**Background**

A maker of nut feeders for projection welders needs a pneumatic pick and place arm. It takes single square weld nuts from the feeder's hose and places them on the guide pin of the welder's lower electrode. Operators now do this by hand, close to the electrodes. Feeder cabinet, air valve and controller exist.

**Goals**

- Place M8 square weld nuts to JIS B 1196: 14 mm square, 6.5 mm thick plus 1 mm projections, hole 6.7 mm, 8 g.
- Place 30 to 60 nuts a minute.
- Powered travel of 200 mm at up to 1,000 mm/s, with at least 100 N at the lowest air pressure.
- Work at feed angles of 15, 30, 45 and 60° below horizontal.
- Reach at least 150 mm past the unit's own front, so that its body stays clear of electrodes and sheet.
- Let a fitter aim it on the welder with hand tools, shifting it at least 150 mm one way and 50 mm across.
- Let a jam of nuts be seen and freed in place.
- Let the part that enters the weld zone be changed without losing the aim.

**Constraints**

- Volume: 400 a year. Factory cost: 600 euro at most.
- Length at rest: 670 mm at most. Mass with its mounting: 6.5 kg at most.
- Welder's pad: 105 × 95 mm, four M8 threads on 68 × 60 mm.
- Nut hose: flat, 19.5 × 13 mm outside.
- Air: 0.4 to 0.6 MPa, through 6 mm tube.
- Signals at 24 V DC: "nut queue low" and "stroke complete".
- A hand may lean on the front end or the nut inlet with 200 N in any setting; the aim must hold.
- Weld spatter and dust are always present.

The designer's answer:

**What the brief comes down to**

The nut weighs 8 g, so payload sizes nothing. Three other things do.

- Push: 100 N at 0.4 MPa.
- A hand on the front end: 200 N about 285 mm from the mounting gives 57 N m.
- A hand on the inlet, about 110 mm off the feed axis: 22 N m of twist.

**Carrying a loose nut to the pin**

1. *A spindle through the nut's hole.* A gripper would put jaws and an air line among the spatter. A magnetic tip needs no jaws but collects spatter. A plain nose of 6.2 mm passes the 6.7 mm hole, and the shoulder behind it pushes the nut.

2. *A nose 52.5 mm long, 48.5 of it parallel.* Beyond the gate the nut runs free for about 103 mm and slides forward under gravity. Without friction it slides ½·g·sin θ·t²:
   - 60° at 1,000 mm/s: 45 mm
   - 45° at 900 mm/s: 45 mm
   - 30° at 750 mm/s: 46 mm

   By these sums the nut is still on the nose when the spindle stops, with only 2.5 mm of the parallel part to spare, and then runs off onto the pin. The flow control sets the speed for each angle.

**Driving it in one line**

3. *A bought round cylinder, bore 20, stroke 200.* It gives 314 mm² × 0.4 MPa = 126 N, and 188 N at 0.6 MPa. Bore 16 gives 80 N and fails. The 0.3 kg moving at 1 m/s carries 0.15 J, and the cylinder's bumpers take 0.27 J. The cost aim rules out a special cylinder.

4. *Cylinder behind the spindle.* Laid beside the guide tube it would save about 270 mm, but 188 N at 27 mm offset puts 5 N m on the guides. In line, the unit is about 608 mm long, which the brief allows. Using the piston rod itself as the spindle would be short too, but the cylinder's own bush and seal would then sit beside the nut, and a worn nose would cost a cylinder.

5. *One short bearing, set well back.* An oil-soaked bronze liner, 10 mm long, sits in the tail of an aluminium bush about 50 mm behind the nut, away from spatter. A long bearing would fight the cylinder's own bush. Spigots of 28.45 mm in two registers of one flange block put cylinder and tube on one axis.

6. *A screw head in a slot stops rotation.* The head of an M3 screw in the connecting nut runs in a 5.8 mm slot of the guide tube, so a standard round rod will do. The slot opens the tube's section, and the wall must carry the inlet's twist. Shear is 3T/(s·t²) = 3 × 22,000/(66 × 2.5²) = 160 MPa. A 2 mm wall would see about 245 MPa, above the 205 MPa shear yield of S355. So the tube is 25.4 × 2.5 in S355.

**Presenting one nut at a time**

7. *A curved chute.* It turns the nuts through 52° from a hose that comes in over the tube, so the hose stays behind the unit's front. The passage is 15 × 8.5 mm. Floor, two rails and cover are cut from plate. Spring pins hold the rails on the floor, so the width stays when the cover comes off. A 5 mm slot in the cover shows a jam and lets a wire in. It runs on to 5.5 mm short of the hose: over the last nuts alone, it would hide a jam further up until the cover came off.

8. *A sprung gate.* A C45 plate (its hardening isn't in the model yet) closes the pocket, and the nut itself pushes it open. Its 11 mm notch clears the 9.95 mm shank, so it shuts behind the nut and never rides on the spindle. A second actuator would need a valve and timing.

9. *An aluminium head block.* It carries chute, stopper and gate at the far end of the overhang, where steel would weigh nearly three times as much. It is a slit clamp on the tube's last 14 mm, with one M5 screw. A die of perhaps 15,000 euro would add about 38 euro to each of the first year's heads, so it is milled.

**Aiming, and staying aimed**

10. *Separate slit clamps on round bars.* A single ball joint of 40 mm would need 57/(0.13 × 0.02) = 22 kN of grip, and every direction would go loose at once. Here the fitter frees one setting at a time: base clamp, bar clamp, swivel, stub.

11. *A 22 mm bar, bent once, with legs of 185 and 269 mm.* At full grip the bar clamp slides 234 − 46 = 188 mm and the base clamp 150 − 85 = 65 mm.

12. *The swivel is one M12 bolt at 100 N m.* That gives 42 kN × 0.13 × 15 mm = 82 N m, against 57 needed. The cross clamp's blocks are C45, because only 3 mm of metal is left beside each bore.

13. *Four M8 screws on the base clamp.* At full reach the hand is 269 − 23 + 285 = 531 mm from the bar's short leg, which is 106 N m. Two screws at 20 N m would hold about 60 N m and slip once the head is more than 0.3 m away. Four at 25 N m press with 62.5 kN, and 62.5 kN × 0.13 × 22 mm = 179 N m. Closing the walls onto the bar takes some of that and leaves about 150. An upright 29 mm wide would have only 3.5 mm beside its bore. At 34 mm it has 6 mm, which carries about 200 MPa, so this clamp is C45 too.

**Making 400 a year without special tools**

- Laser-cut: base plate, both flanges, and the chute, holder, bracket and gate sheets. Curves are rolled or cut, not pressed.
- Milled: the clamps (slit last), flange block, head block and stopper.
- Turned: stub, bush, connecting nut, gate pin and spindle. The spindle is 42CrMo4, to be induction hardened and ground.
- Joined first, then cut true: the stub is welded to the flange block and the tube brazed into its flange before registers and spigot are machined.
- Bought: cylinder, flow controls, switch, sensor, liner, pins and screws.

**Air and signals**

- One 6 mm tube to each port, each through an elbow flow control.
- An M18 inductive sensor looks at the hose just ahead of the holder and reports a low queue.
- A switch on the cylinder reports the spindle out.
- No tube or lead moves with the stroke.

**Assembly and service**

1. Bolt the tube to the flange block, press in the bush with its liner, and clamp on the head.
2. Build the chute on the bench; fit it with stopper and gate. Set the gate's gap in its slotted holes.
3. Screw the spindle into the connecting nut. Run the pair onto the rod until the rod's end meets the spindle's tail, and lock it.
4. Slide this drive in from the rear, bolt it, and fit the stop screw through the slot.
5. Put the stub in its clamp, aim and tighten.

To change a spindle, take out the stop screw and four bolts and draw the drive out at the rear. The head stays aimed. This needs about 310 mm free behind the unit.

**Verdict on each target**

- M8 nut: met, with 0.5 mm a side in the chute.
- 60 a minute: to be tested. The two strokes take 0.53 s of each second at 750 mm/s.
- Travel: met, 200 mm. Force going out: 126 N, enough if seal friction stays under 26 N; to be measured. The return gives 264 mm² × 0.4 MPa = 106 N before seal friction, so it probably misses 100 N. It needs a larger bore, unless the buyer wants the force going out only; that is still to be asked. The 1,000 mm/s is within the cylinder's rating; to be tested at 0.4 MPa.
- Feed angles: the clamps reach all four. The nut's ride on the nose is to be tested; if the speed falls short, the nose must grow.
- Reach past the front: met, about 175 mm.
- Length: met, about 608 mm.
- Mass: met. The parts as drawn add up to about 6.0 kg, without tubes and cables.
- Aiming range: met, 188 and 65 mm.
- 200 N in any setting: not shown, as the guide tube has no margin (see below). The clamps hold by the sums. As drawn, the head is about 145 mm from the bar's short leg, which is 29 N m; at full reach it is 106 N m. The base clamp (about 150 N m), the swivel (about 80 N m), the stub and bar clamps (about 100 N m each) and the head clamp (about 35 N m against 22) are estimates, to be tested.
- Jam seen and freed: met, at the pick-up by opening the gate, and by the slot from 20 mm above the feed axis to just short of the hose. Spindle change without losing the aim: met.
- Pad, hose and air: met. The foot is 92 × 85 mm.
- Signals: both are drawn. Test them in the weld's magnetic field; if it trips them, weld-proof types are needed.
- Spatter and dust: the bearing is set back; life to be tested. The guide tube's slot is open, and a cover for it isn't in the model yet.
- Cost: not costed; the parts must be priced against the 600 euro before release. The standard cylinder, cut plate and absence of dies serve it.

**Trade-offs I accept**

- The guide tube's ends restrain its twist. I estimate up to 350 MPa at the slot's edges, which leaves S355 no real margin. This one stays open: the tube needs a stronger steel or a thicker wall before release. Test this first.
- Rod in, the point stops 3.5 mm behind the passage; rod out, the connecting nut stops 5 mm from the bush. Tolerances may use nearly all of both.
- The chute bridges the head's slit, so its two fixing screws must be eased before the head is turned.
- The chute's track is not hardened, and the clamps have no scales.
- The cover's long slot lets in more dust than a short one.

design.py (build123d, millimetres) builds the pieces and their assembly, and ends with product, the parts list, where each made piece names the folder of its shop programs. Its other words: bodies: what moves as one, the first standing still; joins: how the copies of a body hold; joints: a tree, each at 0 in the pose drawn; after: joints that move first; holds_by: the pair that keeps a setting, or hand, or load; loose: taken away before the rest moves; lifted: off the floor for this move; flexible: thin and springy; stops: copies that meet at the end of a range; followers: pushed along until they touch; springs: their two ends; cables: drawn only; order: each copy with the way it comes from, and how far; show: about six seconds of the product at work; comes_out: pulls right out; beside: lies by the product; prop: only held or worked on; part_of: the larger machine; in_place: wound, tied or threaded where it sits; yearly: how many are made in a year; spec: the ratings, loads, sizes and flows of such a product; turn: leaves its place by turning; drives: what moves each axis; tools: tool points with their payload; tolerances: datums, sizes and fits that matter, by piece. Part 1 of 3:

FILE: design.py
"""Spear-type feed unit of a weld nut feeder, for M8 square nuts, on its mounting arm."""

from math import atan2, cos, degrees, radians, sin, sqrt, tan

from build123d import *


UP = (Align.CENTER, Align.CENTER, Align.MIN)
DOWN = (Align.CENTER, Align.CENTER, Align.MAX)
LEAD_IN = 0.5
CLEARANCE = {3: 3.4, 4: 4.5, 5: 5.5, 6: 6.6, 8: 9, 12: 13}
PITCH = {3: 0.5, 4: 0.7, 5: 0.8, 6: 1, 8: 1.25, 12: 1.75}
COUNTERSINK = {4: 9, 6: 13.5}  # ISO 10642 heads
SPRING_WASHER_D, SPRING_WASHER_T = {4: 7, 5: 8.8, 6: 9.9, 8: 12.7, 12: 18}, {4: 1.2, 5: 1.6, 6: 1.6, 8: 2, 12: 2.5}  # DIN 7980
SHEET, SHEET_R = 2, 2

# Weld nut, M8 square, JIS B 1196
NUT_SIDE, NUT_T, NUT_HOLE, NUT_PROJECTION = 14, 6.5, 6.7, 1

# Air cylinder
STROKE, BORE, ROD_D = 200, 20, 8
CYLINDER_L, BARREL_D = 266, 21.4
COVER_D, COVER_FLATS, COVER_L = 28, 24, 16
COVER_SKIRT_D, COVER_SKIRT_L, CRIMP_D, CRIMP_AT, CRIMP_W = 22, 4, 21.7, 1.2, 0.8
COVER_SPIGOT_L, AIRWAY_D = 6, 3
NOSE_D, NOSE_PITCH, NOSE_L = 18, 1.5, 14  # M18 x 1.5
NOSE_PLAIN_L = 3  # the nose's root is plain, and centres the cylinder
PORT_D, PORT_PITCH, PORT_DEPTH, PORT_FROM_END = 9.73, 0.907, 6, 7.5  # Rc 1/8
CYLINDER_NUT_AF, CYLINDER_NUT_T = 24, 5
ROD_THREAD, ROD_THREAD_FROM, ROD_END = 8, 15, 30
ROD_BUSH_D, ROD_BUSH_L, ROD_SEAL_D, ROD_SEAL_L = 11, 8, 13, 3
PISTON_D, PISTON_L, PISTON_GROOVE_D, BUMPER_D, BUMPER_T = 19.6, 19, 14, 16, 1.5
PISTON_SEAL_L, PISTON_SEALS_AT, WEAR_BAND_AT, MAGNET_AT, PISTON_RING_L = 2.5, (1, 15.5), 4.5, 10, 4.5
SEAL_SQUEEZE, SEAL_PLAY = 0.4, 0.8
PISTON_AT = COVER_L + COVER_SPIGOT_L + BUMPER_T - CYLINDER_L

# Flow controls, R 1/8 for 6 mm tube
AIR_TUBE_D = 6
FLOW_BODY_D, FLOW_BODY_FROM, FLOW_BODY_TO, FLOW_HEX_AF, FLOW_HEX_TO = 13.5, 3, 17, 11, 22.5
FLOW_LOCK_D, FLOW_LOCK_TO, FLOW_NEEDLE_D, FLOW_KNOB_D, FLOW_KNOB_FROM, FLOW_TOP = 10, 27, 4.5, 8, 32, 36
ELBOW_D, ELBOW_HEIGHT, ELBOW_L, COLLAR_D, COLLAR_L, TUBE_SEAT = 11.5, 12.5, 21, 10.5, 3, 9
O_RING_BORE, O_RING_CORD, O_RINGS_AT = 8, 1, (8, 15.5)
FRONT_ELBOW_TURN, REAR_ELBOW_TURN = 245, 0

# Cylinder switch and bands
BAND_W, BAND_T, BAND_LUG = 9, 0.4, 6
RAIL_L, RAIL_W, RAIL_H = 30, 8, 5.5
SWITCH_L, SWITCH_W, SWITCH_LEAD_D = 27, 4.5, 3
FRONT_BAND_AT, FRONT_LUG_TURN, FRONT_RAIL_TURN = -37, 155, -18  # with the rod out, the piston's magnet lies under the switch's front half
REAR_BAND_AT, REAR_LUG_TURN, REAR_RAIL_TURN = -233, 135, -8

# Flange pack
FLANGE_L, FLANGE_W, FLANGE_R = 55, 35, 3
FLANGE_BOLT, FLANGE_PITCH = 5, (40, 21)
CYLINDER_BOLT_L, TUBE_BOLT_L = 12, 14
CYLINDER_FLANGE_T, BLOCK_T, TUBE_FLANGE_T = 4, 15, 6
NOSE_HOLE, SPIGOT_D, SPIGOT_L = 18.05, 28.45, 2  # a spigot on each flange puts cylinder and guide tube on one axis
REGISTER_D, REAR_REGISTER_DEPTH, FRONT_REGISTER_DEPTH = 28.5, 7.5, 2.5  # the rear one also holds the cylinder's nut
BLOCK_HOLE = 20.5  # the cylinder draws out through it with connecting nut and spindle
TUBE_FLANGE_AT = CYLINDER_FLANGE_T + BLOCK_T

# Support stub
STUB_D, STUB_L, STUB_END_CHAMFER = 19.95, 74, 1
STUB_ROOT_D, STUB_BEVEL_L, STUB_PILOT_D, STUB_PILOT_L, STUB_SEAT_D, STUB_SEAT_DEPTH = 12, 6, 5.9, 0.8, 6, 1
STUB_FLAT_L, STUB_FLAT_R = 10, 2  # two flats bring the root down to the block's thickness, so that all the weld stands on metal
STUB_AT = CYLINDER_FLANGE_T + BLOCK_T / 2

# Guide tube and bush
TUBE_D, TUBE_EXPOSED = 25.4, 262
TUBE_BORE = 20.4  # the slot opens the section, and the wall alone bears the twist of a push on the inlet
TUBE_SEAT_D, TUBE_REAR_D, TUBE_FRONT_D, TUBE_FRONT_L, TUBE_FRONT_CHAMFER = 25, 24.9, 24.95, 14, 0.3  # plating and the pressed bush swell the front by 0.04 at most
TUBE_SHOULDER_GAP = 0.5  # the head seats on the bush's flange, clear of the tube's shoulder
SLOT_W, SLOT_FROM, SLOT_TO = 5.8, 34.5, 242
BUSH_SEAT_D, BUSH_SEAT_L, BUSH_SEAT_LEAD_IN = 22, 26, 0.4
BUSH_D, BUSH_FIT_L, BUSH_FLANGE_D, BUSH_FLANGE_T = 22.04, 24, 24.5, 1.5  # pressed in up to its flange, it backs the tube's wall under the head's clamp
BUSH_TAIL_D, BUSH_L, BUSH_BORE = 19, 57.5, 12
BUSH_MOUTH_D, BUSH_MOUTH_L = 16, 28  # the thinner wall gives in the press fit, and spares the tube
LINER_BORE, LINER_D, LINER_L, LINER_CHAMFER = 10, 14, 10, 0.4  # oil-soaked, in the bush's tail; the spindle runs on this short land only
TUBE_AT = TUBE_FLANGE_AT - SPIGOT_L
HEAD_AT = TUBE_FLANGE_AT + TUBE_FLANGE_T + TUBE_EXPOSED
TUBE_L = HEAD_AT + TUBE_FRONT_L - TUBE_AT
BUSH_AT = HEAD_AT + TUBE_FRONT_L + BUSH_FLANGE_T - BUSH_L

# Spindle and its coupling. The spindle's tail butts on the rod's end, so its own length sets both ends of the stroke.
# Rod in, the point is 3.5 behind the nut's passage; general tolerances and the rod's projection (+-1.2) take 3.3 at worst.
# Rod out, the connecting nut is 5 from the bush; with the stroke (+1.4) and the bumper's squash (0.5) they take 4.8 at worst.
LOCK_NUT_T = 4
COUPLING_AF, COUPLING_L, COUPLING_FACE_D, COUPLING_DRILL, COUPLING_LEAD_IN = 17, 18, 16.5, 6.8, 0.2  # one thread right through, for rod and spindle
COUPLING_D = 18.5  # the hexagon's corners are turned off, clear of the guide tube
STOP_SCREW, STOP_SCREW_L, STOP_SCREW_AT = 3, 4, 37
SHANK_D, SHANK_L, SPINDLE_THREAD_L, THREAD_CHAMFER, RELIEF_D, RELIEF_L = 9.95, 211, 10, 1, 6.2, 2.5  # the shank is round and unbroken from end to end
SPEAR_D, SPEAR_L, SPEAR_POINT_D, SPEAR_POINT_L, SPEAR_ROOT_R = 6.2, 52.5, 2.5, 4, 0.5
KEY_AF, KEY_DEPTH, KEY_DRILL, KEY_DRILL_DEPTH = 4, 4, 4.1, 5.5  # a socket in the tail for an ISO 2936 key, which reaches it through the connecting nut
SPINDLE_AT = ROD_END + SPINDLE_THREAD_L
COUPLING_AT = SPINDLE_AT - COUPLING_L
LOCK_NUT_AT = COUPLING_AT - SPRING_WASHER_T[ROD_THREAD] - LOCK_NUT_T

# Head block and nut stopper
HEAD_T, HEAD_H, HEAD_W, HEAD_SCREW = 18, 72, 46, 4
HEAD_CHAMFER, HEAD_LEAD_IN = 0.7, 1
SPINDLE_HOLE, NUT_BEHIND_GAP = 11, 0.5
FIXING_SCREW_L, CHUTE_SCREW_L, INLET_SCREW_L, STOPPER_SCREW_L, BRACKET_SCREW_L, GATE_SCREW_L = 25, 18, 18, 16, 8, 6
HEAD_SLIT, HEAD_PINCH, HEAD_PINCH_L, HEAD_PINCH_THREAD_L = 1.5, 5, 35, 12.5  # the block is a slit clamp: tightened to 6 N m, it holds about 35 N m on the tube
HEAD_PINCH_AT, HEAD_NOTCH_W = (24, -18.5, TUBE_FRONT_L / 2), 9.5  # the screw's head lies in a notch, where a key reaches it beside the chute
STOPPER_SCREW_AT, STOPPER_THREAD_L = -25, 12
DOWEL_D, DOWEL_L, DOWEL_PITCH, DOWEL_HOLE = 3, 12, 21, 3.2
DOWEL_SEAT_D, DOWEL_DEPTH, DOWEL_DRILL, DOWEL_DRILL_DEPTH = 2.98, 6.5, 2.8, 7.5
STOPPER_T, STOPPER_H, STOPPER_SHOULDER, STOPPER_R, STOPPER_ROOT_R = 3.6, 8.2, -14.5, 3.5, 1
STOPPER_TONGUE_W = 13  # wider than the nut's flat side, and 1 clear of each rail, whose plate is as rolled
NUT_LOW = 0.1  # the nose lifts the nut off the stopper
STOPPER_TIP = -NUT_SIDE / 2 - NUT_LOW
BRACKET_SCREW_AT, BRACKET_SCREW_PITCH, BRACKET_THREAD_L = 10, 10, 8  # the spring's leg passes beside and below their heads

# Chute
PASSAGE_W, PASSAGE_H = 15, 8.5
CHUTE_RAIL_T, CHUTE_COVER_T = 8, 4
CHUTE_R, CHUTE_ANGLE, CHUTE_ARC_FROM, CHUTE_STRAIGHT = 83, 52, 13, 23
CHUTE_COVER_FROM, CHUTE_RAIL_FROM = 7.5, -10.5
CHUTE_FIXING_ANGLE, CHUTE_SCREW_ANGLE, CHUTE_SCREW_BACK = 5, 32, 16
MOUTH_ANGLE, FLOOR_FLARE, RAIL_FLARE, COVER_FLARE = 30, 1, 1.5, 1.5  # the mouth is wider all round than the hose's bore
SIGHT_SLOT_W, SIGHT_SLOT_FROM, SIGHT_SLOT_END = 5, 6, 15  # between the nuts' projections, to see a jam and free it; from an angle on the curve to a length on the straight
RAIL_PIN_D, RAIL_PIN_L, RAIL_PIN_WALL, RAIL_PIN_CHAMFER, RAIL_PIN_SLOT = 3, 10, 0.6, 0.6, 0.4  # ISO 8752
RAIL_PIN_LOW, RAIL_PIN_BACK = -4, 9  # two pins fix each rail on the floor
CHUTE_W = PASSAGE_W + 2 * CHUTE_RAIL_T
CHUTE_SCREW_PITCH = PASSAGE_W + CHUTE_RAIL_T
CHUTE_SIDES = (-CHUTE_SCREW_PITCH / 2, CHUTE_SCREW_PITCH / 2)
CHUTE_DEPTH = SHEET + PASSAGE_H + CHUTE_COVER_T
FLOOR_AT = HEAD_AT + HEAD_T + SHEET

# Hose holder, sensor bracket and sensor
HOLDER_L, HOLDER_W, HOLDER_H, HOLDER_FLANGE_W, HOLDER_T, HOLDER_R = 31, 26, 18, 49, 3, 3  # takes a nut hose of 19.5 x 13 outside
HOLDER_SCREW, HOLDER_SCREW_L, HOLDER_SCREW_PITCH = 3, 6, (18, 39)
HOSE_SCREW, HOSE_SCREW_L, HOSE_SCREW_AT, HOSE_SCREW_PROUD = 3, 10, (6, -4), 7
BRACKET_STEP_AT, BRACKET_DROP, BRACKET_END, BRACKET_CORNER, BRACKET_T, BRACKET_R = 37, 18, 73, 9, 3, 5
BRACKET_TONGUE_L, BRACKET_TONGUE_W = 22, 34
SENSOR_AT, SENSOR_D, SENSOR_HOLE = 59, 18, 18.5  # M18 x 1
SENSOR_GAP, SENSOR_HEAD_D, SENSOR_HEAD_L, SENSOR_BODY_L, SENSOR_NUT_AF, SENSOR_NUT_T = 0.5, 15, 10, 43, 24, 4
SENSOR_WASHER_D, SENSOR_WASHER_T = 29, 1
PLUG_THREAD, PLUG_NECK_L, PLUG_THREAD_L = 12, 4, 7  # M12 x 1, A coded
PLUG_INSERT_D, PLUG_COLLAR_T = 8, 2
PLUG_RING_D, PLUG_RING_L, PLUG_BODY_D, PLUG_TAIL_D, PLUG_BODY_L, SENSOR_CABLE_D = 15, 14, 13, 8, 27, 5.5
PLUG_GRIP_L, PLUG_GRIP_RIBS, PLUG_MARK_D, PLUG_MARK_AT = 7, 18, 3, 12

# Gate
HINGE_AHEAD, HINGE_BELOW, HINGE_HOLE, GATE_OPENS = 19, 58, 7, 60
GATE_TOP, GATE_HEEL, GATE_TAIL_ANGLE, GATE_TAIL_R, GATE_TAIL_L = 7.2, -60, 120, 3, 6
GATE_NOTCH_W = 11  # clears the shank: the gate shuts behind the nut and never rides on the spindle
GATE_SCREWS_AT, GATE_SETTING = (-21, -31), 1.5
LEAF_T, LEAF_TOP, LEAF_TONGUE_W, LEAF_TONGUE_R = 4, -15, 14, 3
LEAF_LUG_L, LEAF_LUG_W, STOPPER_HEEL = 11.5, 3, -50  # the gate opens until its lugs meet the nut stopper's heel
GATE_BRACKET_W, GATE_BRACKET_BEHIND, GATE_BRACKET_AHEAD, GATE_EAR_R = 35.8, 4, 19, 7
PIN_D, PIN_HEAD_D, PIN_HEAD_T, PIN_SLOT_W, PIN_SLOT_DEPTH = 6.92, 10, 3, 1.2, 1.5
PIN_THREAD, PIN_THREAD_L, PIN_RUN_OUT, PIN_WASHER_T = 5, 9, 1.4, 1  # the thread stops short of the shoulder, and its plain neck centres the washer
PIN_PLAY = 0.8  # the nut, at 3 N m, draws the washer onto the pin's shoulder and never onto the fork
SPRING_WIRE, SPRING_R, SPRING_TURNS, SPRING_PITCH, SPRING_PRELOAD = 1.2, 4.5, 12, 1.35, 65
SPRING_LONG_LEG, SPRING_SHORT_LEG = 28, 6
GATE_AT = FLOOR_AT + PASSAGE_H
NUT_AT = FLOOR_AT + NUT_BEHIND_GAP
PICK_UP = NUT_AT - SPINDLE_AT - SHANK_L  # the stroke at which the spindle's shoulder meets the nut

# Cross clamp: stub clamp and bar clamp, on one swivel bolt
STUB_CLAMP_W, STUB_CLAMP_H, STUB_CLAMP_LUG, STUB_CLAMP_BACK, STUB_BORE, SLIT = 26, 38, 25, 35, 20, 4
PINCH_SCREW, PINCH_SCREW_L, STUB_PINCH_AT, STUB_PINCH_PITCH = 6, 25, -17, 23  # class 8.8, tightened to 10 N m: the C45 webs beside the bores then carry 235 MPa at most
BAR_CLAMP_W, BAR_CLAMP_T, BAR_CLAMP_ABOVE, BAR_CLAMP_BELOW, BAR_BELOW = 46, 28, 27, 46, 20
BAR_PINCH_AT, BAR_PINCH_PITCH, BAR_CLAMP_CORNER = -38.5, 26, 5
SWIVEL_BOLT, SWIVEL_BOLT_L = 12, 50  # class 12.9, tightened to 100 N m: the faces then hold about 80 N m
SWIVEL_PILOT_D, SWIVEL_PILOT_L, SWIVEL_SEAT_D, SWIVEL_SEAT_DEPTH = 21.9, 3, 22, 3.5  # a wide pilot keeps the grip far out

# Bar, base clamp and base plate
BAR_D, BAR_BORE, BAR_BEND_R, BAR_SHORT_LEG, BAR_LONG_LEG, BAR_CHAMFER = 22, 22.05, 35, 185, 269, 0.5
BASE_W, BASE_L, PLATE_T, PLATE_R, FOOT_T, FOOT_FILLET = 92, 85, 8, 1, 3, 4
UPRIGHT_W, UPRIGHT_H, BASE_BORE_HEIGHT = 34, 53, 20
BASE_PINCH_SCREW, BASE_PINCH_L, BASE_PINCH_HEIGHT, BASE_PINCHES_AT = 8, 35, 43, (-30, -10, 10, 30)  # class 8.8, tightened to 25 N m: the C45 walls beside the bore then carry about 200 MPa
MOUNT_HOLE, MOUNT_COUNTERSINK, MOUNT_PITCH = 9, 11, (68, 60)
PLATE_SCREW, PLATE_SCREW_L, PLATE_SCREW_PITCH = 6, 14, 40

STUB_CLAMP_DROP, STUB_TURN, SWIVEL_TURN, BAR_REACH, BAR_TURN, BASE_TURN, BAR_SHORT_BY = 54.5, 205, -15, 177, 6, 60, 0.5
LYING_ROLL, LYING_PITCH, LYING_HEIGHT = -29.85, -7.85, 121.93
FLOOR_NUT_AT, FLOOR_NUT_TURN, MOUTH_NUT_ASIDE = (-188, -235), -12, -2.8

OUT_TUBE_WAY = [(196, 12, 177), (155, 9, 186), (113, 8, 201), (71, 12, 224), (29, 23, 258), (2, 36, 286), (-21, 48, 315), (-32, 56, 330)]
BACK_TUBE_WAY = [(29, 55, 131), (53, 112, 130), (69, 193, 133), (74, 282, 142), (70, 346, 152), (65, 384, 158)]
SENSOR_CABLE_WAY = [(-135, -39, 118), (-91, -36, 110), (-40, -34, 108), (-6, -28, 109), (24, -7, 106), (40, 14, 87), (35, 14, 58), (20, -9, 40),
                    (-8, -39, 26), (-40, -77, 20), (-88, -106, 24), (-129, -110, 32), (-158, -97, 37), (-194, -65, 44), (-217, -32, 54)]
FEEDER_CABLE_WAY = [(-218, 45, 76), (-249, 43, 90), (-280, 29, 101), (-317, 10, 98), (-353, -11, 80), (-379, -34, 55), (-399, -69, 20), (-387, -115, 4)]
SWITCH_LEAD_WAY = [(68, -19, 126), (86, -28, 111), (97, -39, 93), (94, -57, 65), (74, -68, 44), (51, -68, 32), (24, -55, 26), (12, -32, 26), (17, -5, 34),
                   (36, 20, 54), (59, 28, 60), (69, 45, 56), (52, 63, 45), (9, 64, 25), (-47, 30, 16), (-105, -32, 28), (-140, -70, 28), (-158, -97, 30),
                   (-179, -124, 20), (-200, -163, 6), (-219, -223, 2), (-241, -277, 2), (-252, -300, 2)]
CORE_D, CORE_WAYS = 1.8, (((-226, -17, 58), (-219, 26, 66), (-213, 39, 70)), ((-222, -18, 57), (-212, 24, 68), (-211, 38, 73)))
SPLICE_D, SPLICE_L, SPLICES_AT, SPLICE_HEADING = 3.6, 12, ((-228, -3, 60), (-219, -3, 60)), (2, 4, 1)
TIE_W, TIE_T, TIE_HEAD, TIE_AT = 2.5, 1, (5, 4.7, 3.6), 10


def hexagon(across_flats, height):
    """A hexagon standing on z = 0, its corners turned off at both ends."""
    with BuildPart(mode=Mode.PRIVATE) as part:
        Cylinder(across_flats * 0.58, height, align=UP)
        chamfer(part.edges().filter_by(GeomType.CIRCLE), across_flats * 0.07)
        with BuildSketch():
            RegularPolygon(across_flats / 2, 6, major_radius=False)
        extrude(amount=height, mode=Mode.INTERSECT)
    return part.part


def turned(*outline):
    """A solid of revolution about Z from (diameter, z) corners."""
    with BuildPart(mode=Mode.PRIVATE) as part:
        with BuildSketch(Plane.XZ):
            with BuildLine():
                Polyline(*[(d / 2, z) for d, z in outline], close=True)
            make_face()
        revolve(axis=Axis.Z)
    return part.part


def bore(d, length, far_lead_in=True, lead_in=LEAD_IN):
    """The room of a bore from z = 0 to length, with its lead-ins."""
    far = [(d, length - lead_in), (d + 2 * lead_in, length)] if far_lead_in else [(d, length)]
    return turned((0, 0), (d + 2 * lead_in, 0), (d, lead_in), *far, (0, length))


def drilled(d, depth):
    """The room of a blind hole from z = 0 up, with the drill's point."""
    return turned((0, 0), (d, 0), (d, depth), (0, depth + d / 2 / tan(radians(70))))


def drill_depth(d, thread_length):
    return thread_length + 3 * PITCH[d]


def blind_thread(d, thread_length):
    """The room of a blind tapped hole from z = 0 up."""
    core, depth = d - PITCH[d], drill_depth(d, thread_length)
    return turned((0, 0), (d, 0), (d, thread_length), (core, thread_length), (core, depth), (0, depth + core / 2 / tan(radians(70))))


def countersunk(d, length):
    """The room of a countersunk clearance hole from z = 0 up."""
    return turned((0, -1), (COUNTERSINK[d] + 2, -1), (CLEARANCE[d], (COUNTERSINK[d] - CLEARANCE[d]) / 2), (CLEARANCE[d], length), (0, length))


def frame(origin, z_dir, x_dir=None):
    return Location(Plane(origin=origin, x_dir=x_dir, z_dir=z_dir))


# ---- Mount

def make_base_plate():
    with BuildPart() as plate:
        with BuildSketch():
            RectangleRounded(BASE_W, BASE_L, PLATE_R)
            with GridLocations(*MOUNT_PITCH, 2, 2):
                Circle(MOUNT_HOLE / 2, mode=Mode.SUBTRACT)
        extrude(amount=PLATE_T)
        with GridLocations(0, PLATE_SCREW_PITCH, 1, 2):
            add(countersunk(PLATE_SCREW, PLATE_T), mode=Mode.SUBTRACT)
    return plate.part


def make_base_clamp():
    with BuildPart() as clamp:
        with BuildSketch(Plane.XZ) as section:
            Rectangle(BASE_W, FOOT_T, align=(Align.CENTER, Align.MIN))
            Rectangle(UPRIGHT_W, UPRIGHT_H, align=(Align.CENTER, Align.MIN))
            fillet([v for v in section.vertices() if abs(v.X) < UPRIGHT_W and abs(v.Y - FOOT_T) < 0.01], FOOT_FILLET)
            with Locations((0, BASE_BORE_HEIGHT)):
                Rectangle(SLIT, UPRIGHT_H, align=(Align.CENTER, Align.MIN), mode=Mode.SUBTRACT)
        extrude(amount=BASE_L / 2, both=True)
        with Locations(frame((0, BASE_L / 2, BASE_BORE_HEIGHT), (0, -1, 0))):
            add(bore(BAR_BORE, BASE_L, False), mode=Mode.SUBTRACT)
        with GridLocations(*MOUNT_PITCH, 2, 2):
            Cylinder(MOUNT_HOLE / 2, FOOT_T, align=UP, mode=Mode.SUBTRACT)
        chamfer(clamp.edges().filter_by(GeomType.CIRCLE).filter_by_position(Axis.Z, FOOT_T, FOOT_T), (MOUNT_COUNTERSINK - MOUNT_HOLE) / 2)
        with GridLocations(0, PLATE_SCREW_PITCH, 1, 2):
            Cylinder(PLATE_SCREW / 2, BASE_BORE_HEIGHT, align=UP, mode=Mode.SUBTRACT)
        with Locations(*[frame((0, at, BASE_PINCH_HEIGHT), (-1, 0, 0)) for at in BASE_PINCHES_AT]):
            Cylinder(CLEARANCE[BASE_PINCH_SCREW] / 2, UPRIGHT_W / 2, align=UP, mode=Mode.SUBTRACT)
            Cylinder(BASE_PINCH_SCREW / 2, UPRIGHT_W / 2, align=DOWN, mode=Mode.SUBTRACT)
    return clamp.part


def make_bar():
    with BuildPart() as bar:
        with BuildLine():
            FilletPolyline((0, -BAR_SHORT_LEG), (0, 0), (BAR_LONG_LEG, 0), radius=BAR_BEND_R)
        with BuildSketch(Plane.XZ.offset(BAR_SHORT_LEG)):
            Circle(BAR_D / 2)
        sweep()
        chamfer(bar.faces().filter_by(GeomType.PLANE).edges(), BAR_CHAMFER)
    return bar.part


def make_bar_clamp():
    with BuildPart() as clamp:
        with Locations((0, 0, -BAR_CLAMP_BELOW)):
            Box(BAR_CLAMP_W, BAR_CLAMP_T, BAR_CLAMP_BELOW + BAR_CLAMP_ABOVE, align=(Align.CENTER, Align.MIN, Align.MIN))
        chamfer(clamp.edges().filter_by(Axis.Y).group_by(Axis.Z)[0], BAR_CLAMP_CORNER)
        with Locations(frame((-BAR_CLAMP_W / 2, BAR_CLAMP_T / 2, -BAR_BELOW), (1, 0, 0))):
            add(bore(BAR_BORE, BAR_CLAMP_W), mode=Mode.SUBTRACT)
        with Locations((0, BAR_CLAMP_T / 2, -BAR_BELOW)):
            Box(BAR_CLAMP_W, SLIT, BAR_CLAMP_BELOW, align=DOWN, mode=Mode.SUBTRACT)
        with Locations(*[frame((side * BAR_PINCH_PITCH / 2, BAR_CLAMP_T / 2, BAR_PINCH_AT), (0, -1, 0)) for side in (-1, 1)]):
            Cylinder(CLEARANCE[PINCH_SCREW] / 2, BAR_CLAMP_T / 2, align=UP, mode=Mode.SUBTRACT)
            Cylinder(PINCH_SCREW / 2, BAR_CLAMP_T / 2, align=DOWN, mode=Mode.SUBTRACT)
        with Locations(frame((0, 0, 0), (0, 1, 0))):
            add(bore(SWIVEL_SEAT_D, SWIVEL_SEAT_DEPTH, False), mode=Mode.SUBTRACT)
            Cylinder(CLEARANCE[SWIVEL_BOLT] / 2, BAR_CLAMP_T, align=UP, mode=Mode.SUBTRACT)
    return clamp.part


def make_stub_clamp():
    with BuildPart() as clamp:
        with Locations((0, -STUB_CLAMP_LUG, 0)):
            Box(STUB_CLAMP_W, STUB_CLAMP_LUG + STUB_CLAMP_BACK, STUB_CLAMP_H, align=(Align.CENTER, Align.MIN, Align.CENTER))
        with Locations(frame((0, STUB_CLAMP_BACK, 0), (0, 1, 0))):
            Cylinder(SWIVEL_PILOT_D / 2, SWIVEL_PILOT_L, align=UP)
        with Locations((0, 0, -STUB_CLAMP_H / 2)):
            add(bore(STUB_BORE, STUB_CLAMP_H), mode=Mode.SUBTRACT)
        Box(SLIT, STUB_CLAMP_LUG, STUB_CLAMP_H, align=(Align.CENTER, Align.MAX, Align.CENTER), mode=Mode.SUBTRACT)
        with Locations(*[frame((0, STUB_PINCH_AT, side * STUB_PINCH_PITCH / 2), (1, 0, 0)) for side in (-1, 1)]):
            Cylinder(CLEARANCE[PINCH_SCREW] / 2, STUB_CLAMP_W / 2, align=UP, mode=Mode.SUBTRACT)
            Cylinder(PINCH_SCREW / 2, STUB_CLAMP_W / 2, align=DOWN, mode=Mode.SUBTRACT)
        with Locations(frame((0, 0, 0), (0, 1, 0))):
            Cylinder(SWIVEL_BOLT / 2, STUB_CLAMP_BACK + SWIVEL_PILOT_L, align=UP, mode=Mode.SUBTRACT)
    return clamp.part


def make_support_stub():
    with BuildPart() as stub:
        Cone(STUB_ROOT_D / 2, STUB_D / 2, STUB_BEVEL_L, align=UP)  # the weld fills this bevel
        Cylinder(STUB_PILOT_D / 2, STUB_PILOT_L, align=DOWN)
        with Locations((0, 0, STUB_BEVEL_L)):
            Cylinder(STUB_D / 2, STUB_L - STUB_BEVEL_L, align=UP)
        chamfer(stub.edges().sort_by(Axis.Z)[-1], STUB_END_CHAMFER)
        with BuildSketch(Plane.XZ):
            with GridLocations(BLOCK_T + STUB_D, 0, 2, 1):
                RectangleRounded(STUB_D, 2 * STUB_FLAT_L, STUB_FLAT_R)
        extrude(amount=STUB_D, both=True, mode=Mode.SUBTRACT)
    return stub.part


# ---- Flange pack and guide tube

def flange_outline(bolt_hole):
    with BuildSketch(mode=Mode.PRIVATE) as outline:
        RectangleRounded(FLANGE_L, FLANGE_W, FLANGE_R)
        with GridLocations(*FLANGE_PITCH, 2, 2):
            Circle(bolt_hole / 2, mode=Mode.SUBTRACT)
    return outline.sketch


def make_cylinder_flange():
    with BuildPart() as flange:
        extrude(flange_outline(CLEARANCE[FLANGE_BOLT]), amount=CYLINDER_FLANGE_T)
        Cylinder(SPIGOT_D / 2, CYLINDER_FLANGE_T + SPIGOT_L, align=UP)
        Cylinder(NOSE_HOLE / 2, CYLINDER_FLANGE_T + SPIGOT_L, align=UP, mode=Mode.SUBTRACT)
    return flange.part


def make_flange_block():
    with BuildPart() as block:
        extrude(flange_outline(FLANGE_BOLT), amount=BLOCK_T)
        Cylinder(BLOCK_HOLE / 2, BLOCK_T, align=UP, mode=Mode.SUBTRACT)
        add(bore(REGISTER_D, REAR_REGISTER_DEPTH, False), mode=Mode.SUBTRACT)
        with Locations(frame((0, 0, BLOCK_T), (0, 0, -1))):
            add(bore(REGISTER_D, FRONT_REGISTER_DEPTH, False), mode=Mode.SUBTRACT)
        with Locations(frame((0, -FLANGE_W / 2, BLOCK_T / 2), (0, 1, 0))):
            Cylinder(STUB_SEAT_D / 2, STUB_SEAT_DEPTH, align=UP, mode=Mode.SUBTRACT)
    return block.part


def make_tube_flange():
    with BuildPart() as flange:
        extrude(flange_outline(CLEARANCE[FLANGE_BOLT]), amount=TUBE_FLANGE_T)
        Cylinder(SPIGOT_D / 2, SPIGOT_L, align=DOWN)
        with Locations((0, 0, -SPIGOT_L)):
            Cylinder(TUBE_SEAT_D / 2, SPIGOT_L + TUBE_FLANGE_T, align=UP, mode=Mode.SUBTRACT)
    return flange.part


def make_guide_tube():
    with BuildPart() as tube:
        Cylinder(TUBE_REAR_D / 2, SPIGOT_L + TUBE_FLANGE_T, align=UP)
        with Locations((0, 0, SPIGOT_L + TUBE_FLANGE_T)):
            Cylinder(TUBE_D / 2, TUBE_EXPOSED - TUBE_SHOULDER_GAP, align=UP)
        with Locations((0, 0, TUBE_L)):
            Cylinder(TUBE_FRONT_D / 2, TUBE_FRONT_L + TUBE_SHOULDER_GAP, align=DOWN)
        chamfer(tube.edges().sort_by(Axis.Z)[0], LEAD_IN)
        chamfer(tube.edges().sort_by(Axis.Z)[-1], TUBE_FRONT_CHAMFER)
        Cylinder(TUBE_BORE / 2, TUBE_L, align=UP, mode=Mode.SUBTRACT)
        with Locations(frame((0, 0, TUBE_L), (0, 0, -1))):
            add(bore(BUSH_SEAT_D, BUSH_SEAT_L, False, BUSH_SEAT_LEAD_IN), mode=Mode.SUBTRACT)
        with BuildSketch(Plane.YZ):  # slot of the rotation stop
            with Locations((0, (SLOT_FROM + SLOT_TO) / 2 - TUBE_AT)):
                SlotCenterToCenter(SLOT_TO - SLOT_FROM, SLOT_W, rotation=90)
        extrude(amount=TUBE_D, mode=Mode.SUBTRACT)
    return tube.part


def make_guide_bush():
    with BuildPart() as bush:
        Cylinder(BUSH_TAIL_D / 2, BUSH_L, align=UP)
        with Locations((0, 0, BUSH_L)):
            Cylinder(BUSH_D / 2, BUSH_FLANGE_T + BUSH_FIT_L, align=DOWN)
            Cylinder(BUSH_FLANGE_D / 2, BUSH_FLANGE_T, align=DOWN)
        chamfer([e for e in bush.edges().filter_by(GeomType.CIRCLE).sort_by(Axis.Z) if abs(e.radius - BUSH_D / 2) < 0.01][0], LEAD_IN)
        Cylinder(BUSH_BORE / 2, BUSH_L, align=UP, mode=Mode.SUBTRACT)
        add(bore(LINER_D, LINER_L, False), mode=Mode.SUBTRACT)
        with Locations((0, 0, BUSH_L)):
            Cylinder(BUSH_MOUTH_D / 2, BUSH_MOUTH_L, align=DOWN, mode=Mode.SUBTRACT)
    return bush.part


# ---- Spindle

def make_connecting_nut():
    end = (COUPLING_D - COUPLING_FACE_D) / 2
    with BuildPart() as nut:
        with BuildSketch():
            RegularPolygon(COUPLING_AF / 2, 6, major_radius=False)
        extrude(amount=COUPLING_L)
        add(turned((0, 0), (COUPLING_FACE_D, 0), (COUPLING_D, end), (COUPLING_D, COUPLING_L - end), (COUPLING_FACE_D, COUPLING_L), (0, COUPLING_L)), mode=Mode.INTERSECT)
        add(bore(ROD_THREAD, COUPLING_L, True, COUPLING_LEAD_IN), mode=Mode.SUBTRACT)
        with Locations(frame((0, 0, STOP_SCREW_AT - COUPLING_AT), (0, 1, 0))):
            Cylinder(STOP_SCREW / 2, COUPLING_AF, align=UP, mode=Mode.SUBTRACT)
    return nut.part


def make_spindle():
    with BuildPart() as spindle:
        Cylinder(SHANK_D / 2, SHANK_L, align=UP)
        chamfer(spindle.edges().sort_by(Axis.Z)[-1], LEAD_IN)
        Cylinder(RELIEF_D / 2, RELIEF_L, align=DOWN)
        with Locations((0, 0, -RELIEF_L)):
            Cylinder(ROD_THREAD / 2, SPINDLE_THREAD_L - RELIEF_L, align=DOWN)
        chamfer(spindle.edges().sort_by(Axis.Z)[0], THREAD_CHAMFER)
        with Locations((0, 0, SHANK_L)):
            Cylinder(SPEAR_D / 2, SPEAR_L - SPEAR_POINT_L, align=UP)
        fillet(spindle.edges().filter_by_position(Axis.Z, SHANK_L, SHANK_L).sort_by(SortBy.RADIUS)[0], SPEAR_ROOT_R)
        with Locations((0, 0, SHANK_L + SPEAR_L)):
            Cone(SPEAR_D / 2, SPEAR_POINT_D / 2, SPEAR_POINT_L, align=DOWN)
        with Locations((0, 0, -SPINDLE_THREAD_L)):
            add(drilled(KEY_DRILL, KEY_DRILL_DEPTH), mode=Mode.SUBTRACT)
        with BuildSketch(Plane.XY.offset(-SPINDLE_THREAD_L)):
            RegularPolygon(KEY_AF / 2, 6, major_radius=False)
        extrude(amount=KEY_DEPTH, mode=Mode.SUBTRACT)
    return spindle.part


# ---- Head and chute. The chute's pieces have their origin on the feed axis, on the floor of the nut's passage.

def head_fixing_places():
    """Where the chute's fixing screws leave the passage's floor, in the head block's coordinates."""
    return [frame((0, 0, 0), (1, 0, 0), (0, 1, 0)).inverse() * Pos(HEAD_T + SHEET, 0, 0) * on_chute(CHUTE_FIXING_ANGLE, across=across) for across in CHUTE_SIDES]


def make_head_block():
    curve = CHUTE_R - SHEET
    with BuildPart() as block:
        Box(HEAD_H, HEAD_W, HEAD_T, align=UP)
        chamfer(block.edges().group_by(Axis.Z)[0], HEAD_CHAMFER)
        chamfer(block.edges().filter_by(Axis.Z).group_by(Axis.X)[-1].sort_by(Axis.Y)[-1], HEAD_CHAMFER)
        with BuildSketch(Plane.XZ):  # the front follows the chute
            with Locations((CHUTE_ARC_FROM, 0)):
                Rectangle(HEAD_H, HEAD_T, align=(Align.MIN, Align.MIN))
            with Locations((CHUTE_ARC_FROM, HEAD_T - curve)):
                Circle(curve, mode=Mode.SUBTRACT)
        extrude(amount=HEAD_W, both=True, mode=Mode.SUBTRACT)
        add(bore(TUBE_SEAT_D, TUBE_FRONT_L + BUSH_FLANGE_T, False, HEAD_LEAD_IN), mode=Mode.SUBTRACT)
        Cylinder(SPINDLE_HOLE / 2, HEAD_T, align=UP, mode=Mode.SUBTRACT)
        with Locations(*head_fixing_places()):
            Cylinder(HEAD_SCREW / 2, 2 * HEAD_T, align=DOWN, mode=Mode.SUBTRACT)
        with Locations(frame((STOPPER_SCREW_AT, 0, HEAD_T), (0, 0, -1))):
            add(blind_thread(HEAD_SCREW, STOPPER_THREAD_L), mode=Mode.SUBTRACT)
        with Locations(*[(STOPPER_SCREW_AT, side * DOWEL_PITCH / 2, HEAD_T) for side in (-1, 1)]):
            Cylinder(DOWEL_SEAT_D / 2, DOWEL_DEPTH, align=DOWN, mode=Mode.SUBTRACT)
            Cylinder(DOWEL_DRILL / 2, DOWEL_DRILL_DEPTH, align=DOWN, mode=Mode.SUBTRACT)
        with Locations(*[frame((-HEAD_H / 2, side * BRACKET_SCREW_PITCH / 2, BRACKET_SCREW_AT), (1, 0, 0)) for side in (-1, 1)]):
            add(blind_thread(HEAD_SCREW, BRACKET_THREAD_L), mode=Mode.SUBTRACT)
        with Locations((HEAD_PINCH_AT[0], -HEAD_W / 2, 0)):  # notch for the pinch screw's head
            Box(HEAD_H, HEAD_NOTCH_W, HEAD_T, align=Align.MIN, mode=Mode.SUBTRACT)
        with Locations(frame((0, *HEAD_PINCH_AT[1:]), (-1, 0, 0))):
            Cylinder(CLEARANCE[HEAD_PINCH] / 2, HEAD_H / 2, align=DOWN, mode=Mode.SUBTRACT)
            add(blind_thread(HEAD_PINCH, HEAD_PINCH_THREAD_L), mode=Mode.SUBTRACT)
        Box(HEAD_SLIT, HEAD_W / 2, HEAD_T, align=(Align.CENTER, Align.MAX, Align.MIN), mode=Mode.SUBTRACT)
    return block.part


def make_nut_stopper():
    with BuildPart() as stopper:
        with BuildSketch() as outline:
            with Locations((STOPPER_HEEL, 0)):
                Rectangle(STOPPER_SHOULDER - STOPPER_HEEL, CHUTE_W, align=(Align.MIN, Align.CENTER))
                Rectangle(STOPPER_TIP - STOPPER_HEEL, STOPPER_TONGUE_W, align=(Align.MIN, Align.CENTER))
            fillet([v for v in outline.vertices() if abs(v.X - STOPPER_SHOULDER) < 0.01 and abs(v.Y) < PASSAGE_W / 2], STOPPER_R)
        extrude(amount=STOPPER_H)
        with BuildSketch(Plane.XZ):  # room for the gate's leaf
            with Locations((STOPPER_SHOULDER + STOPPER_R, STOPPER_T)):
                RectangleRounded(HEAD_H, PASSAGE_H, STOPPER_ROOT_R, align=(Align.MAX, Align.MIN))
        extrude(amount=CHUTE_W, both=True, mode=Mode.SUBTRACT)
        with Locations(frame((STOPPER_SCREW_AT, 0, STOPPER_T), (0, 0, -1))):
            add(countersunk(HEAD_SCREW, STOPPER_T), mode=Mode.SUBTRACT)
        with Locations(*[(STOPPER_SCREW_AT, side * DOWEL_PITCH / 2, 0) for side in (-1, 1)]):
            Cylinder(DOWEL_HOLE / 2, STOPPER_T, align=UP, mode=Mode.SUBTRACT)
    return stopper.part


def on_chute(angle, height=0, beyond=0, across=0):
    """A place on the chute: x along the passage toward the inlet, y across it, z outward from its floor."""
    out, along = Vector(cos(radians(angle)), sin(radians(angle))), Vector(-sin(radians(angle)), cos(radians(angle)))
    return frame(Vector(-CHUTE_R, CHUTE_ARC_FROM, across) + out * (CHUTE_R + height) + along * beyond, out, along)


def chute_side(low, high, start):
    """The side view of a layer of the chute, between two heights over the passage's floor."""
    with BuildSketch(mode=Mode.PRIVATE) as side:
        with BuildLine():
            for height in (low, high):
                arc = [on_chute(angle, height).position for angle in (0, CHUTE_ANGLE / 2, CHUTE_ANGLE)]
                Line((height, start), arc[0])
                ThreePointArc(*arc)
                Line(arc[2], on_chute(CHUTE_ANGLE, height, CHUTE_STRAIGHT).position)
            Line((low, start), (high, start))
            Line(*[on_chute(CHUTE_ANGLE, height, CHUTE_STRAIGHT).position for height in (low, high)])
        make_face()
    return side.sketch


def chute_screw_places(across):
    return [on_chute(CHUTE_SCREW_ANGLE, across=across), on_chute(CHUTE_ANGLE, beyond=CHUTE_STRAIGHT - CHUTE_SCREW_BACK, across=across)]


def chute_fixing_place(across):
    return on_chute(CHUTE_FIXING_ANGLE, across=across)


def rail_pin_places(across):
    return [on_chute(0, beyond=RAIL_PIN_LOW - CHUTE_ARC_FROM, across=across), on_chute(CHUTE_ANGLE, beyond=CHUTE_STRAIGHT - RAIL_PIN_BACK, across=across)]


MOUTH = on_chute(CHUTE_ANGLE, beyond=CHUTE_STRAIGHT)
MOUTH_SLOPE = tan(radians(MOUTH_ANGLE))


def make_chute_floor():
    with BuildPart() as floor:
        extrude(chute_side(-SHEET, 0, -HEAD_H / 2), amount=CHUTE_W / 2, both=True)
        end = floor.faces().sort_by(MOUTH.x_axis)[-1]
        chamfer(end.edges().sort_by(MOUTH.z_axis)[-1], FLOOR_FLARE, FLOOR_FLARE / MOUTH_SLOPE, reference=end)
        with Locations(*[place for across in CHUTE_SIDES for place in rail_pin_places(across)]):
            Cylinder(RAIL_PIN_D / 2, 3 * CHUTE_DEPTH, mode=Mode.SUBTRACT)
        with Locations(*[place for across in CHUTE_SIDES for place in (*chute_screw_places(across), chute_fixing_place(across))]):
            Cylinder(CLEARANCE[HEAD_SCREW] / 2, 3 * CHUTE_DEPTH, mode=Mode.SUBTRACT)
        with BuildSketch(Plane.YZ):
            Circle(SPINDLE_HOLE / 2)
            with Locations((STOPPER_SCREW_AT, 0)):
                Circle(CLEARANCE[HEAD_SCREW] / 2)
                with GridLocations(0, DOWEL_PITCH, 1, 2):
                    Circle(DOWEL_HOLE / 2)
        extrude(amount=-SHEET, mode=Mode.SUBTRACT)
    return floor.part


def make_chute_rail():
    with BuildPart() as rail:
        extrude(chute_side(0, PASSAGE_H, CHUTE_RAIL_FROM), amount=CHUTE_RAIL_T / 2, both=True)
        end = rail.faces().sort_by(MOUTH.x_axis)[-1]  # flared on both faces, so that one rail serves left and right
        chamfer(end.edges().filter_by(MOUTH.z_axis), RAIL_FLARE, RAIL_FLARE / MOUTH_SLOPE, reference=end)
        with Locations(*rail_pin_places(0)):
            Cylinder(RAIL_PIN_D / 2, 3 * CHUTE_DEPTH, mode=Mode.SUBTRACT)
        with Locations(*chute_screw_places(0), chute_fixing_place(0)):
            Cylinder(CLEARANCE[HEAD_SCREW] / 2, 3 * CHUTE_DEPTH, mode=Mode.SUBTRACT)
    return rail.part


def make_chute_cover():
    with BuildPart() as cover:
        extrude(chute_side(PASSAGE_H, PASSAGE_H + CHUTE_COVER_T, CHUTE_COVER_FROM), amount=CHUTE_W / 2, both=True)
        end = cover.faces().sort_by(MOUTH.x_axis)[-1]
        chamfer(end.edges().sort_by(MOUTH.z_axis)[0], COVER_FLARE, COVER_FLARE / MOUTH_SLOPE, reference=end)
        with BuildSketch(Plane(on_chute(SIGHT_SLOT_FROM) * Rot(0, 90, 0))):
            Rectangle(3 * CHUTE_DEPTH, SIGHT_SLOT_W)
        revolve(axis=Axis((-CHUTE_R, CHUTE_ARC_FROM, 0), (0, 0, 1)), revolution_arc=CHUTE_ANGLE - SIGHT_SLOT_FROM, mode=Mode.SUBTRACT)
        with Locations(on_chute(CHUTE_ANGLE)):  # the slot runs on along the straight
            Box(2 * SIGHT_SLOT_END, SIGHT_SLOT_W, 3 * CHUTE_DEPTH, mode=Mode.SUBTRACT)
        with Locations(on_chute(SIGHT_SLOT_FROM), on_chute(CHUTE_ANGLE, beyond=SIGHT_SLOT_END)):
            Cylinder(SIGHT_SLOT_W / 2, 3 * CHUTE_DEPTH, mode=Mode.SUBTRACT)
        with Locations(*[place for across in CHUTE_SIDES for place in chute_screw_places(across)]):
            Cylinder(HEAD_SCREW / 2, 3 * CHUTE_DEPTH, mode=Mode.SUBTRACT)
        with Locations(*[chute_fixing_place(across) for across in CHUTE_SIDES]):
            Cylinder(CLEARANCE[HEAD_SCREW] / 2, 3 * CHUTE_DEPTH, mode=Mode.SUBTRACT)
    return cover.part


def bent_section(corners, thickness, radius):
    """The section of a bent sheet, from the corners of its middle line."""
    with BuildSketch(mode=Mode.PRIVATE) as section:
        with BuildLine():
            FilletPolyline(*corners, radius=radius + thickness / 2)
        trace(line_width=thickness)
    return section.sketch.clean()


def make_hose_holder():
    low, high, wall, edge = HOLDER_T / 2, HOLDER_H - HOLDER_T / 2, (HOLDER_W - HOLDER_T) / 2, HOLDER_FLANGE_W / 2
    with BuildPart() as holder:
        with BuildSketch(Plane.YZ):
            add(bent_section([(-edge, low), (-wall, low), (-wall, high), (wall, high), (wall, low), (edge, low)], HOLDER_T, HOLDER_R))
        extrude(amount=HOLDER_L)
        with Locations((HOLDER_L / 2, 0, 0)):
            with GridLocations(*HOLDER_SCREW_PITCH, 2, 2):
                Cylinder(HOLDER_SCREW / 2, HOLDER_T, align=UP, mode=Mode.SUBTRACT)
        with Locations((*HOSE_SCREW_AT, HOLDER_H)):
            Cylinder(HOSE_SCREW / 2, HOLDER_T, align=DOWN, mode=Mode.SUBTRACT)
    return holder.part


def sensor_bracket_plan(unfolded=0):
    """The bracket from above; in the flat, what lies beyond the step stands further out."""
    with BuildSketch(mode=Mode.PRIVATE) as plan:
        Rectangle(BRACKET_END + unfolded, HOLDER_FLANGE_W, align=(Align.MIN, Align.CENTER))
        chamfer(plan.vertices().group_by(Axis.X)[-1], BRACKET_CORNER)
        Rectangle(BRACKET_TONGUE_L, BRACKET_TONGUE_W, align=(Align.MAX, Align.CENTER))
        with Locations((SENSOR_AT + unfolded, 0)):
            Circle(SENSOR_HOLE / 2, mode=Mode.SUBTRACT)
        with Locations((HOLDER_L / 2, 0)):
            with GridLocations(*HOLDER_SCREW_PITCH, 2, 2):
                Circle(CLEARANCE[HOLDER_SCREW] / 2, mode=Mode.SUBTRACT)
        with Locations(*[(-CHUTE_SCREW_BACK, across) for across in CHUTE_SIDES]):
            Circle(CLEARANCE[HEAD_SCREW] / 2, mode=Mode.SUBTRACT)
    return plan.sketch


def make_sensor_bracket():
    high, low, wall = -BRACKET_T / 2, -BRACKET_DROP - BRACKET_T / 2, BRACKET_STEP_AT - BRACKET_T / 2
    with BuildPart() as bracket:
        with BuildSketch(Plane.XZ):
            add(bent_section([(-BRACKET_TONGUE_L, high), (wall, high), (wall, low), (BRACKET_END, low)], BRACKET_T, BRACKET_R))
        extrude(amount=HOLDER_FLANGE_W / 2, both=True)
        extrude(sensor_bracket_plan(), amount=BRACKET_DROP + BRACKET_T, dir=(0, 0, -1), mode=Mode.INTERSECT)
    return bracket.part


# ---- Gate. Its pieces have their origin on the hinge: x forward, y toward the feed axis, z along the pin.

GATE_FACE = GATE_AT - HEAD_AT - HINGE_AHEAD  # the gate plate's inner face
GATE_BRACKET_TOP = HINGE_BELOW - HEAD_H / 2


def touch(point, way):
    """Where a line from a point touches the round end of an ear."""
    return point.normalized().rotate(Axis.Z, way * degrees(atan2(sqrt(point.length ** 2 - GATE_EAR_R ** 2), GATE_EAR_R))) * GATE_EAR_R


def gate_ear_corners():
    """The outline of the bracket's ear, from its rear corner round the pin to its front corner."""
    rear = Vector(-HINGE_AHEAD - GATE_BRACKET_BEHIND, GATE_BRACKET_TOP - SHEET - SHEET_R)
    front = Vector(GATE_BRACKET_AHEAD - HINGE_AHEAD, rear.Y)
    return rear, touch(rear, 1), touch(front, -1), front


def make_gate_bracket():
    rear, rear_touch, front_touch, front = gate_ear_corners()
    top, side = GATE_BRACKET_TOP - SHEET / 2, (GATE_BRACKET_W - SHEET) / 2
    with BuildPart() as bracket:
        with BuildSketch(Plane.YZ.offset(rear.X)):
            add(bent_section([(-GATE_EAR_R, -side), (top, -side), (top, side), (-GATE_EAR_R, side)], SHEET, SHEET_R))
        extrude(amount=2 * HINGE_AHEAD)
        with BuildSketch():
            with BuildLine():
                Polyline(front_touch, front, (front.X, GATE_BRACKET_TOP), (rear.X, GATE_BRACKET_TOP), rear, rear_touch)
                ThreePointArc(rear_touch, (0, -GATE_EAR_R), front_touch)
            make_face()
            Circle(HINGE_HOLE / 2, mode=Mode.SUBTRACT)
        extrude(amount=GATE_BRACKET_W / 2, both=True, mode=Mode.INTERSECT)
        with Locations(*[frame((BRACKET_SCREW_AT - HINGE_AHEAD, GATE_BRACKET_TOP, side * BRACKET_SCREW_PITCH / 2), (0, -1, 0)) for side in (-1, 1)]):
            Cylinder(CLEARANCE[HEAD_SCREW] / 2, SHEET, align=UP, mode=Mode.SUBTRACT)
    return bracket.part


def leaf_ear():
    """The outline of the leaf's ear, from the gate plate round the pin, with its stop lug."""
    heel = FLOOR_AT - HEAD_AT - HINGE_AHEAD
    root, tip, back = (Vector(*corner).rotate(Axis.Z, GATE_OPENS) for corner in ((heel, 0), (heel, LEAF_LUG_L), (heel - LEAF_LUG_W, LEAF_LUG_L)))
    with BuildSketch(mode=Mode.PRIVATE) as ear:
        Circle(GATE_EAR_R)
        Rectangle(GATE_FACE, 2 * GATE_EAR_R, align=(Align.MIN, Align.CENTER))
        Polygon(root, tip, back, touch(back, 1), align=None)
    return ear.sketch

def make_gate_leaf():
    web, side, tip = GATE_FACE - LEAF_T / 2, (CHUTE_W - LEAF_T) / 2, -2 * LEAF_LUG_L
    with BuildPart() as leaf:
        with BuildSketch(Plane.XZ):
            add(bent_section([(tip, -side), (web, -side), (web, side), (tip, side)], LEAF_T, LEAF_T))
        extrude(amount=LEAF_LUG_L, both=True)
        extrude(leaf_ear(), amount=CHUTE_W / 2, both=True, mode=Mode.INTERSECT)
        with Locations((web, 0, 0)):
            Box(LEAF_T, HINGE_BELOW + LEAF_TOP, LEAF_TONGUE_W, align=(Align.CENTER, Align.MIN, Align.CENTER))
        fillet(leaf.edges().filter_by(Axis.X).group_by(Axis.Y)[-1], LEAF_TONGUE_R)
        Cylinder(HINGE_HOLE / 2, CHUTE_W, mode=Mode.SUBTRACT)
        with Locations(*[frame((web, HINGE_BELOW + at, 0), (1, 0, 0)) for at in GATE_SCREWS_AT]):
            Cylinder(HEAD_SCREW / 2, LEAF_T, mode=Mode.SUBTRACT)
    return leaf.part


def make_gate_plate():
    middle, top, heel = GATE_FACE + SHEET / 2, HINGE_BELOW + GATE_TOP, HINGE_BELOW + GATE_HEEL
    to_corner = (GATE_TAIL_R + SHEET / 2) * tan(radians(GATE_TAIL_ANGLE / 2))
    corner = Vector(middle, heel - to_corner)
    tail = corner + Vector(0, -to_corner - GATE_TAIL_L).rotate(Axis.Z, GATE_TAIL_ANGLE)
    with BuildPart() as plate:
        with BuildSketch():
            add(bent_section([(middle, top), corner, tail], SHEET, GATE_TAIL_R))
        extrude(amount=CHUTE_W / 2, both=True)
        with BuildSketch(Plane.YZ.offset(GATE_FACE)):
            with Locations((top, 0)):  # the spindle passes through this notch
                SlotCenterToCenter(2 * GATE_TOP, GATE_NOTCH_W)
            with Locations(*[(HINGE_BELOW + at, 0) for at in GATE_SCREWS_AT]):  # slots, to set the gap to the chute's cover
                SlotCenterToCenter(GATE_SETTING, CLEARANCE[HEAD_SCREW])
        extrude(amount=SHEET, mode=Mode.SUBTRACT)
    return plate.part


PIN_SHANK_L = GATE_BRACKET_W + PIN_PLAY


def make_gate_pin():
    with BuildPart() as pin:
        Cylinder(PIN_HEAD_D / 2, PIN_HEAD_T, align=DOWN)
        Cylinder(PIN_D / 2, PIN_SHANK_L, align=UP)
        with Locations((0, 0, PIN_SHANK_L)):
            Cylinder(PIN_THREAD / 2, PIN_THREAD_L, align=UP)
        ends = pin.edges().filter_by(GeomType.CIRCLE).sort_by(Axis.Z)
        chamfer([ends[0], ends[-1]], LEAD_IN)
        with Locations((0, 0, -PIN_HEAD_T)):  # screwdriver slot
            Box(PIN_HEAD_D, PIN_SLOT_W, PIN_SLOT_DEPTH, align=UP, mode=Mode.SUBTRACT)
    return pin.part


def spring_leg_angle(length, wall):
    """How far a leg of the gate spring leans from a wall, at that distance from the pin, on which its tip bears."""
    lean = 0
    for _ in range(20):
        lean = degrees(atan2(rise := wall - (SPRING_R + SPRING_WIRE / 2) * cos(radians(lean)), sqrt(length ** 2 - rise ** 2)))
    return lean


def gate_spring_path():
    """Where the coil starts about the pin, how far it winds, and the tips of its long and short legs."""
    start = 90 - spring_leg_angle(SPRING_LONG_LEG, GATE_BRACKET_TOP - SHEET)
    into_bend = SPRING_PITCH * SPRING_TURNS / 2 - (CHUTE_W / 2 - 2 * LEAF_T)  # the short leg lies in the leaf's bend
    end = spring_leg_angle(SPRING_SHORT_LEG, GATE_FACE - 2 * LEAF_T + SPRING_WIRE / 2 + sqrt((LEAF_T - SPRING_WIRE / 2) ** 2 - into_bend ** 2))
    wound = 360 * SPRING_TURNS + start - end
    half = SPRING_PITCH * wound / 720
    long_tip = Vector(SPRING_R, SPRING_LONG_LEG, -half).rotate(Axis.Z, start)
    short_tip = Vector(SPRING_R, -SPRING_SHORT_LEG, half).rotate(Axis.Z, end)
    return start, wound, long_tip, short_tip


def make_gate_spring():
    start, wound, long_tip, short_tip = gate_spring_path()
    height = SPRING_PITCH * wound / 360
    coil = Helix(SPRING_PITCH, height, SPRING_R, (0, 0, -height / 2), lefthand=True).rotate(Axis.Z, start).edge()
    with BuildPart() as spring:
        with BuildSketch(Plane(coil @ 0, z_dir=coil % 0)):
            Circle(SPRING_WIRE / 2)
        sweep(path=coil, is_frenet=True)
        for end, tip in zip(spring.faces().filter_by(GeomType.PLANE).sort_by(Axis.Z), (long_tip, short_tip)):
            extrude(end, amount=(tip - end.center()).length, dir=(tip - end.center()).normalized())
    return spring.part


# ---- Air cylinder (bought). The front cover's shoulder is z = 0, the rod points to +z, the ports face +y.

def cover_body():
    """An end cover with its threaded nose toward +z."""
    with BuildPart(mode=Mode.PRIVATE) as cover:
        Cylinder(COVER_D / 2, COVER_L, align=DOWN)
        chamfer(cover.edges().filter_by(GeomType.CIRCLE), 1.5)
        Box(COVER_FLATS, COVER_FLATS, COVER_L, align=DOWN, mode=Mode.INTERSECT)
        Cylinder(NOSE_D / 2, NOSE_L, align=UP)
        chamfer(cover.edges().sort_by(Axis.Z)[-1], 1)
        with Locations((0, 0, -COVER_L)):
            add(turned((BARREL_D, 0), (COVER_SKIRT_D, 0), (COVER_SKIRT_D, 1 - COVER_SKIRT_L), (BARREL_D, -COVER_SKIRT_L)))  # rolled onto the barrel
            add(turned((CRIMP_D, -CRIMP_AT), (COVER_D, -CRIMP_AT), (COVER_D, -CRIMP_AT - CRIMP_W), (CRIMP_D, -CRIMP_AT - CRIMP_W)), mode=Mode.SUBTRACT)
            Cylinder(BORE / 2, COVER_SPIGOT_L, align=DOWN)
        with Locations(frame((0, COVER_FLATS / 2, -PORT_FROM_END), (0, -1, 0))):
            Cylinder(PORT_D / 2, PORT_DEPTH, align=UP, mode=Mode.SUBTRACT)
            Cylinder(AIRWAY_D / 2, COVER_FLATS / 2, align=UP, mode=Mode.SUBTRACT)
        with Locations((0, 0, AIRWAY_D - PORT_FROM_END)):
            Cylinder(ROD_D / 2 + 1, COVER_L + COVER_SPIGOT_L, align=DOWN, mode=Mode.SUBTRACT)
    return cover.part


def make_front_cover():
    with BuildPart() as cover:
        add(cover_body())
        Cylinder(ROD_D / 2 + 0.2, 2 * NOSE_L, mode=Mode.SUBTRACT)
        Cylinder(ROD_BUSH_D / 2, ROD_BUSH_L, align=UP, mode=Mode.SUBTRACT)
        with Locations((0, 0, ROD_BUSH_L + 1)):
            Cylinder(ROD_SEAL_D / 2, ROD_SEAL_L, align=UP, mode=Mode.SUBTRACT)
    return cover.part


def make_rear_cover():
    with BuildPart() as cover:
        add(cover_body())
        with Locations(*[(0, 0, turn * NOSE_PITCH) for turn in range(1, int(NOSE_L / NOSE_PITCH))]):  # the free tail thread, as rings
            add(turned((NOSE_D + 0.1, -0.45 * NOSE_PITCH), (NOSE_D + 0.1, 0.45 * NOSE_PITCH), (NOSE_D - 1.2 * NOSE_PITCH, 0)), mode=Mode.SUBTRACT)
    return cover.part


def make_ring(outer, inner, length):
    """Barrel, bush, seals, wear band, magnet, bumpers and plain washers."""
    with BuildPart() as ring:
        with BuildSketch():
            Circle(outer / 2)
            Circle(inner / 2, mode=Mode.SUBTRACT)
        extrude(amount=length)
    return ring.part


def make_piston():
    with BuildPart() as piston:
        add(make_ring(PISTON_D, ROD_D, PISTON_L))
        for at, length in (*[(at, PISTON_SEAL_L) for at in PISTON_SEALS_AT], (WEAR_BAND_AT, PISTON_RING_L), (MAGNET_AT, PISTON_RING_L)):
            with Locations((0, 0, at)):
                add(make_ring(BORE, PISTON_GROOVE_D, length), mode=Mode.SUBTRACT)
    return piston.part


def make_piston_rod():
    with BuildPart() as rod:
        with Locations((0, 0, ROD_END)):
            Cylinder(ROD_D / 2, ROD_END - PISTON_AT + BUMPER_T, align=DOWN)
        chamfer(rod.edges().sort_by(Axis.Z)[-1], 0.8)
    return rod.part
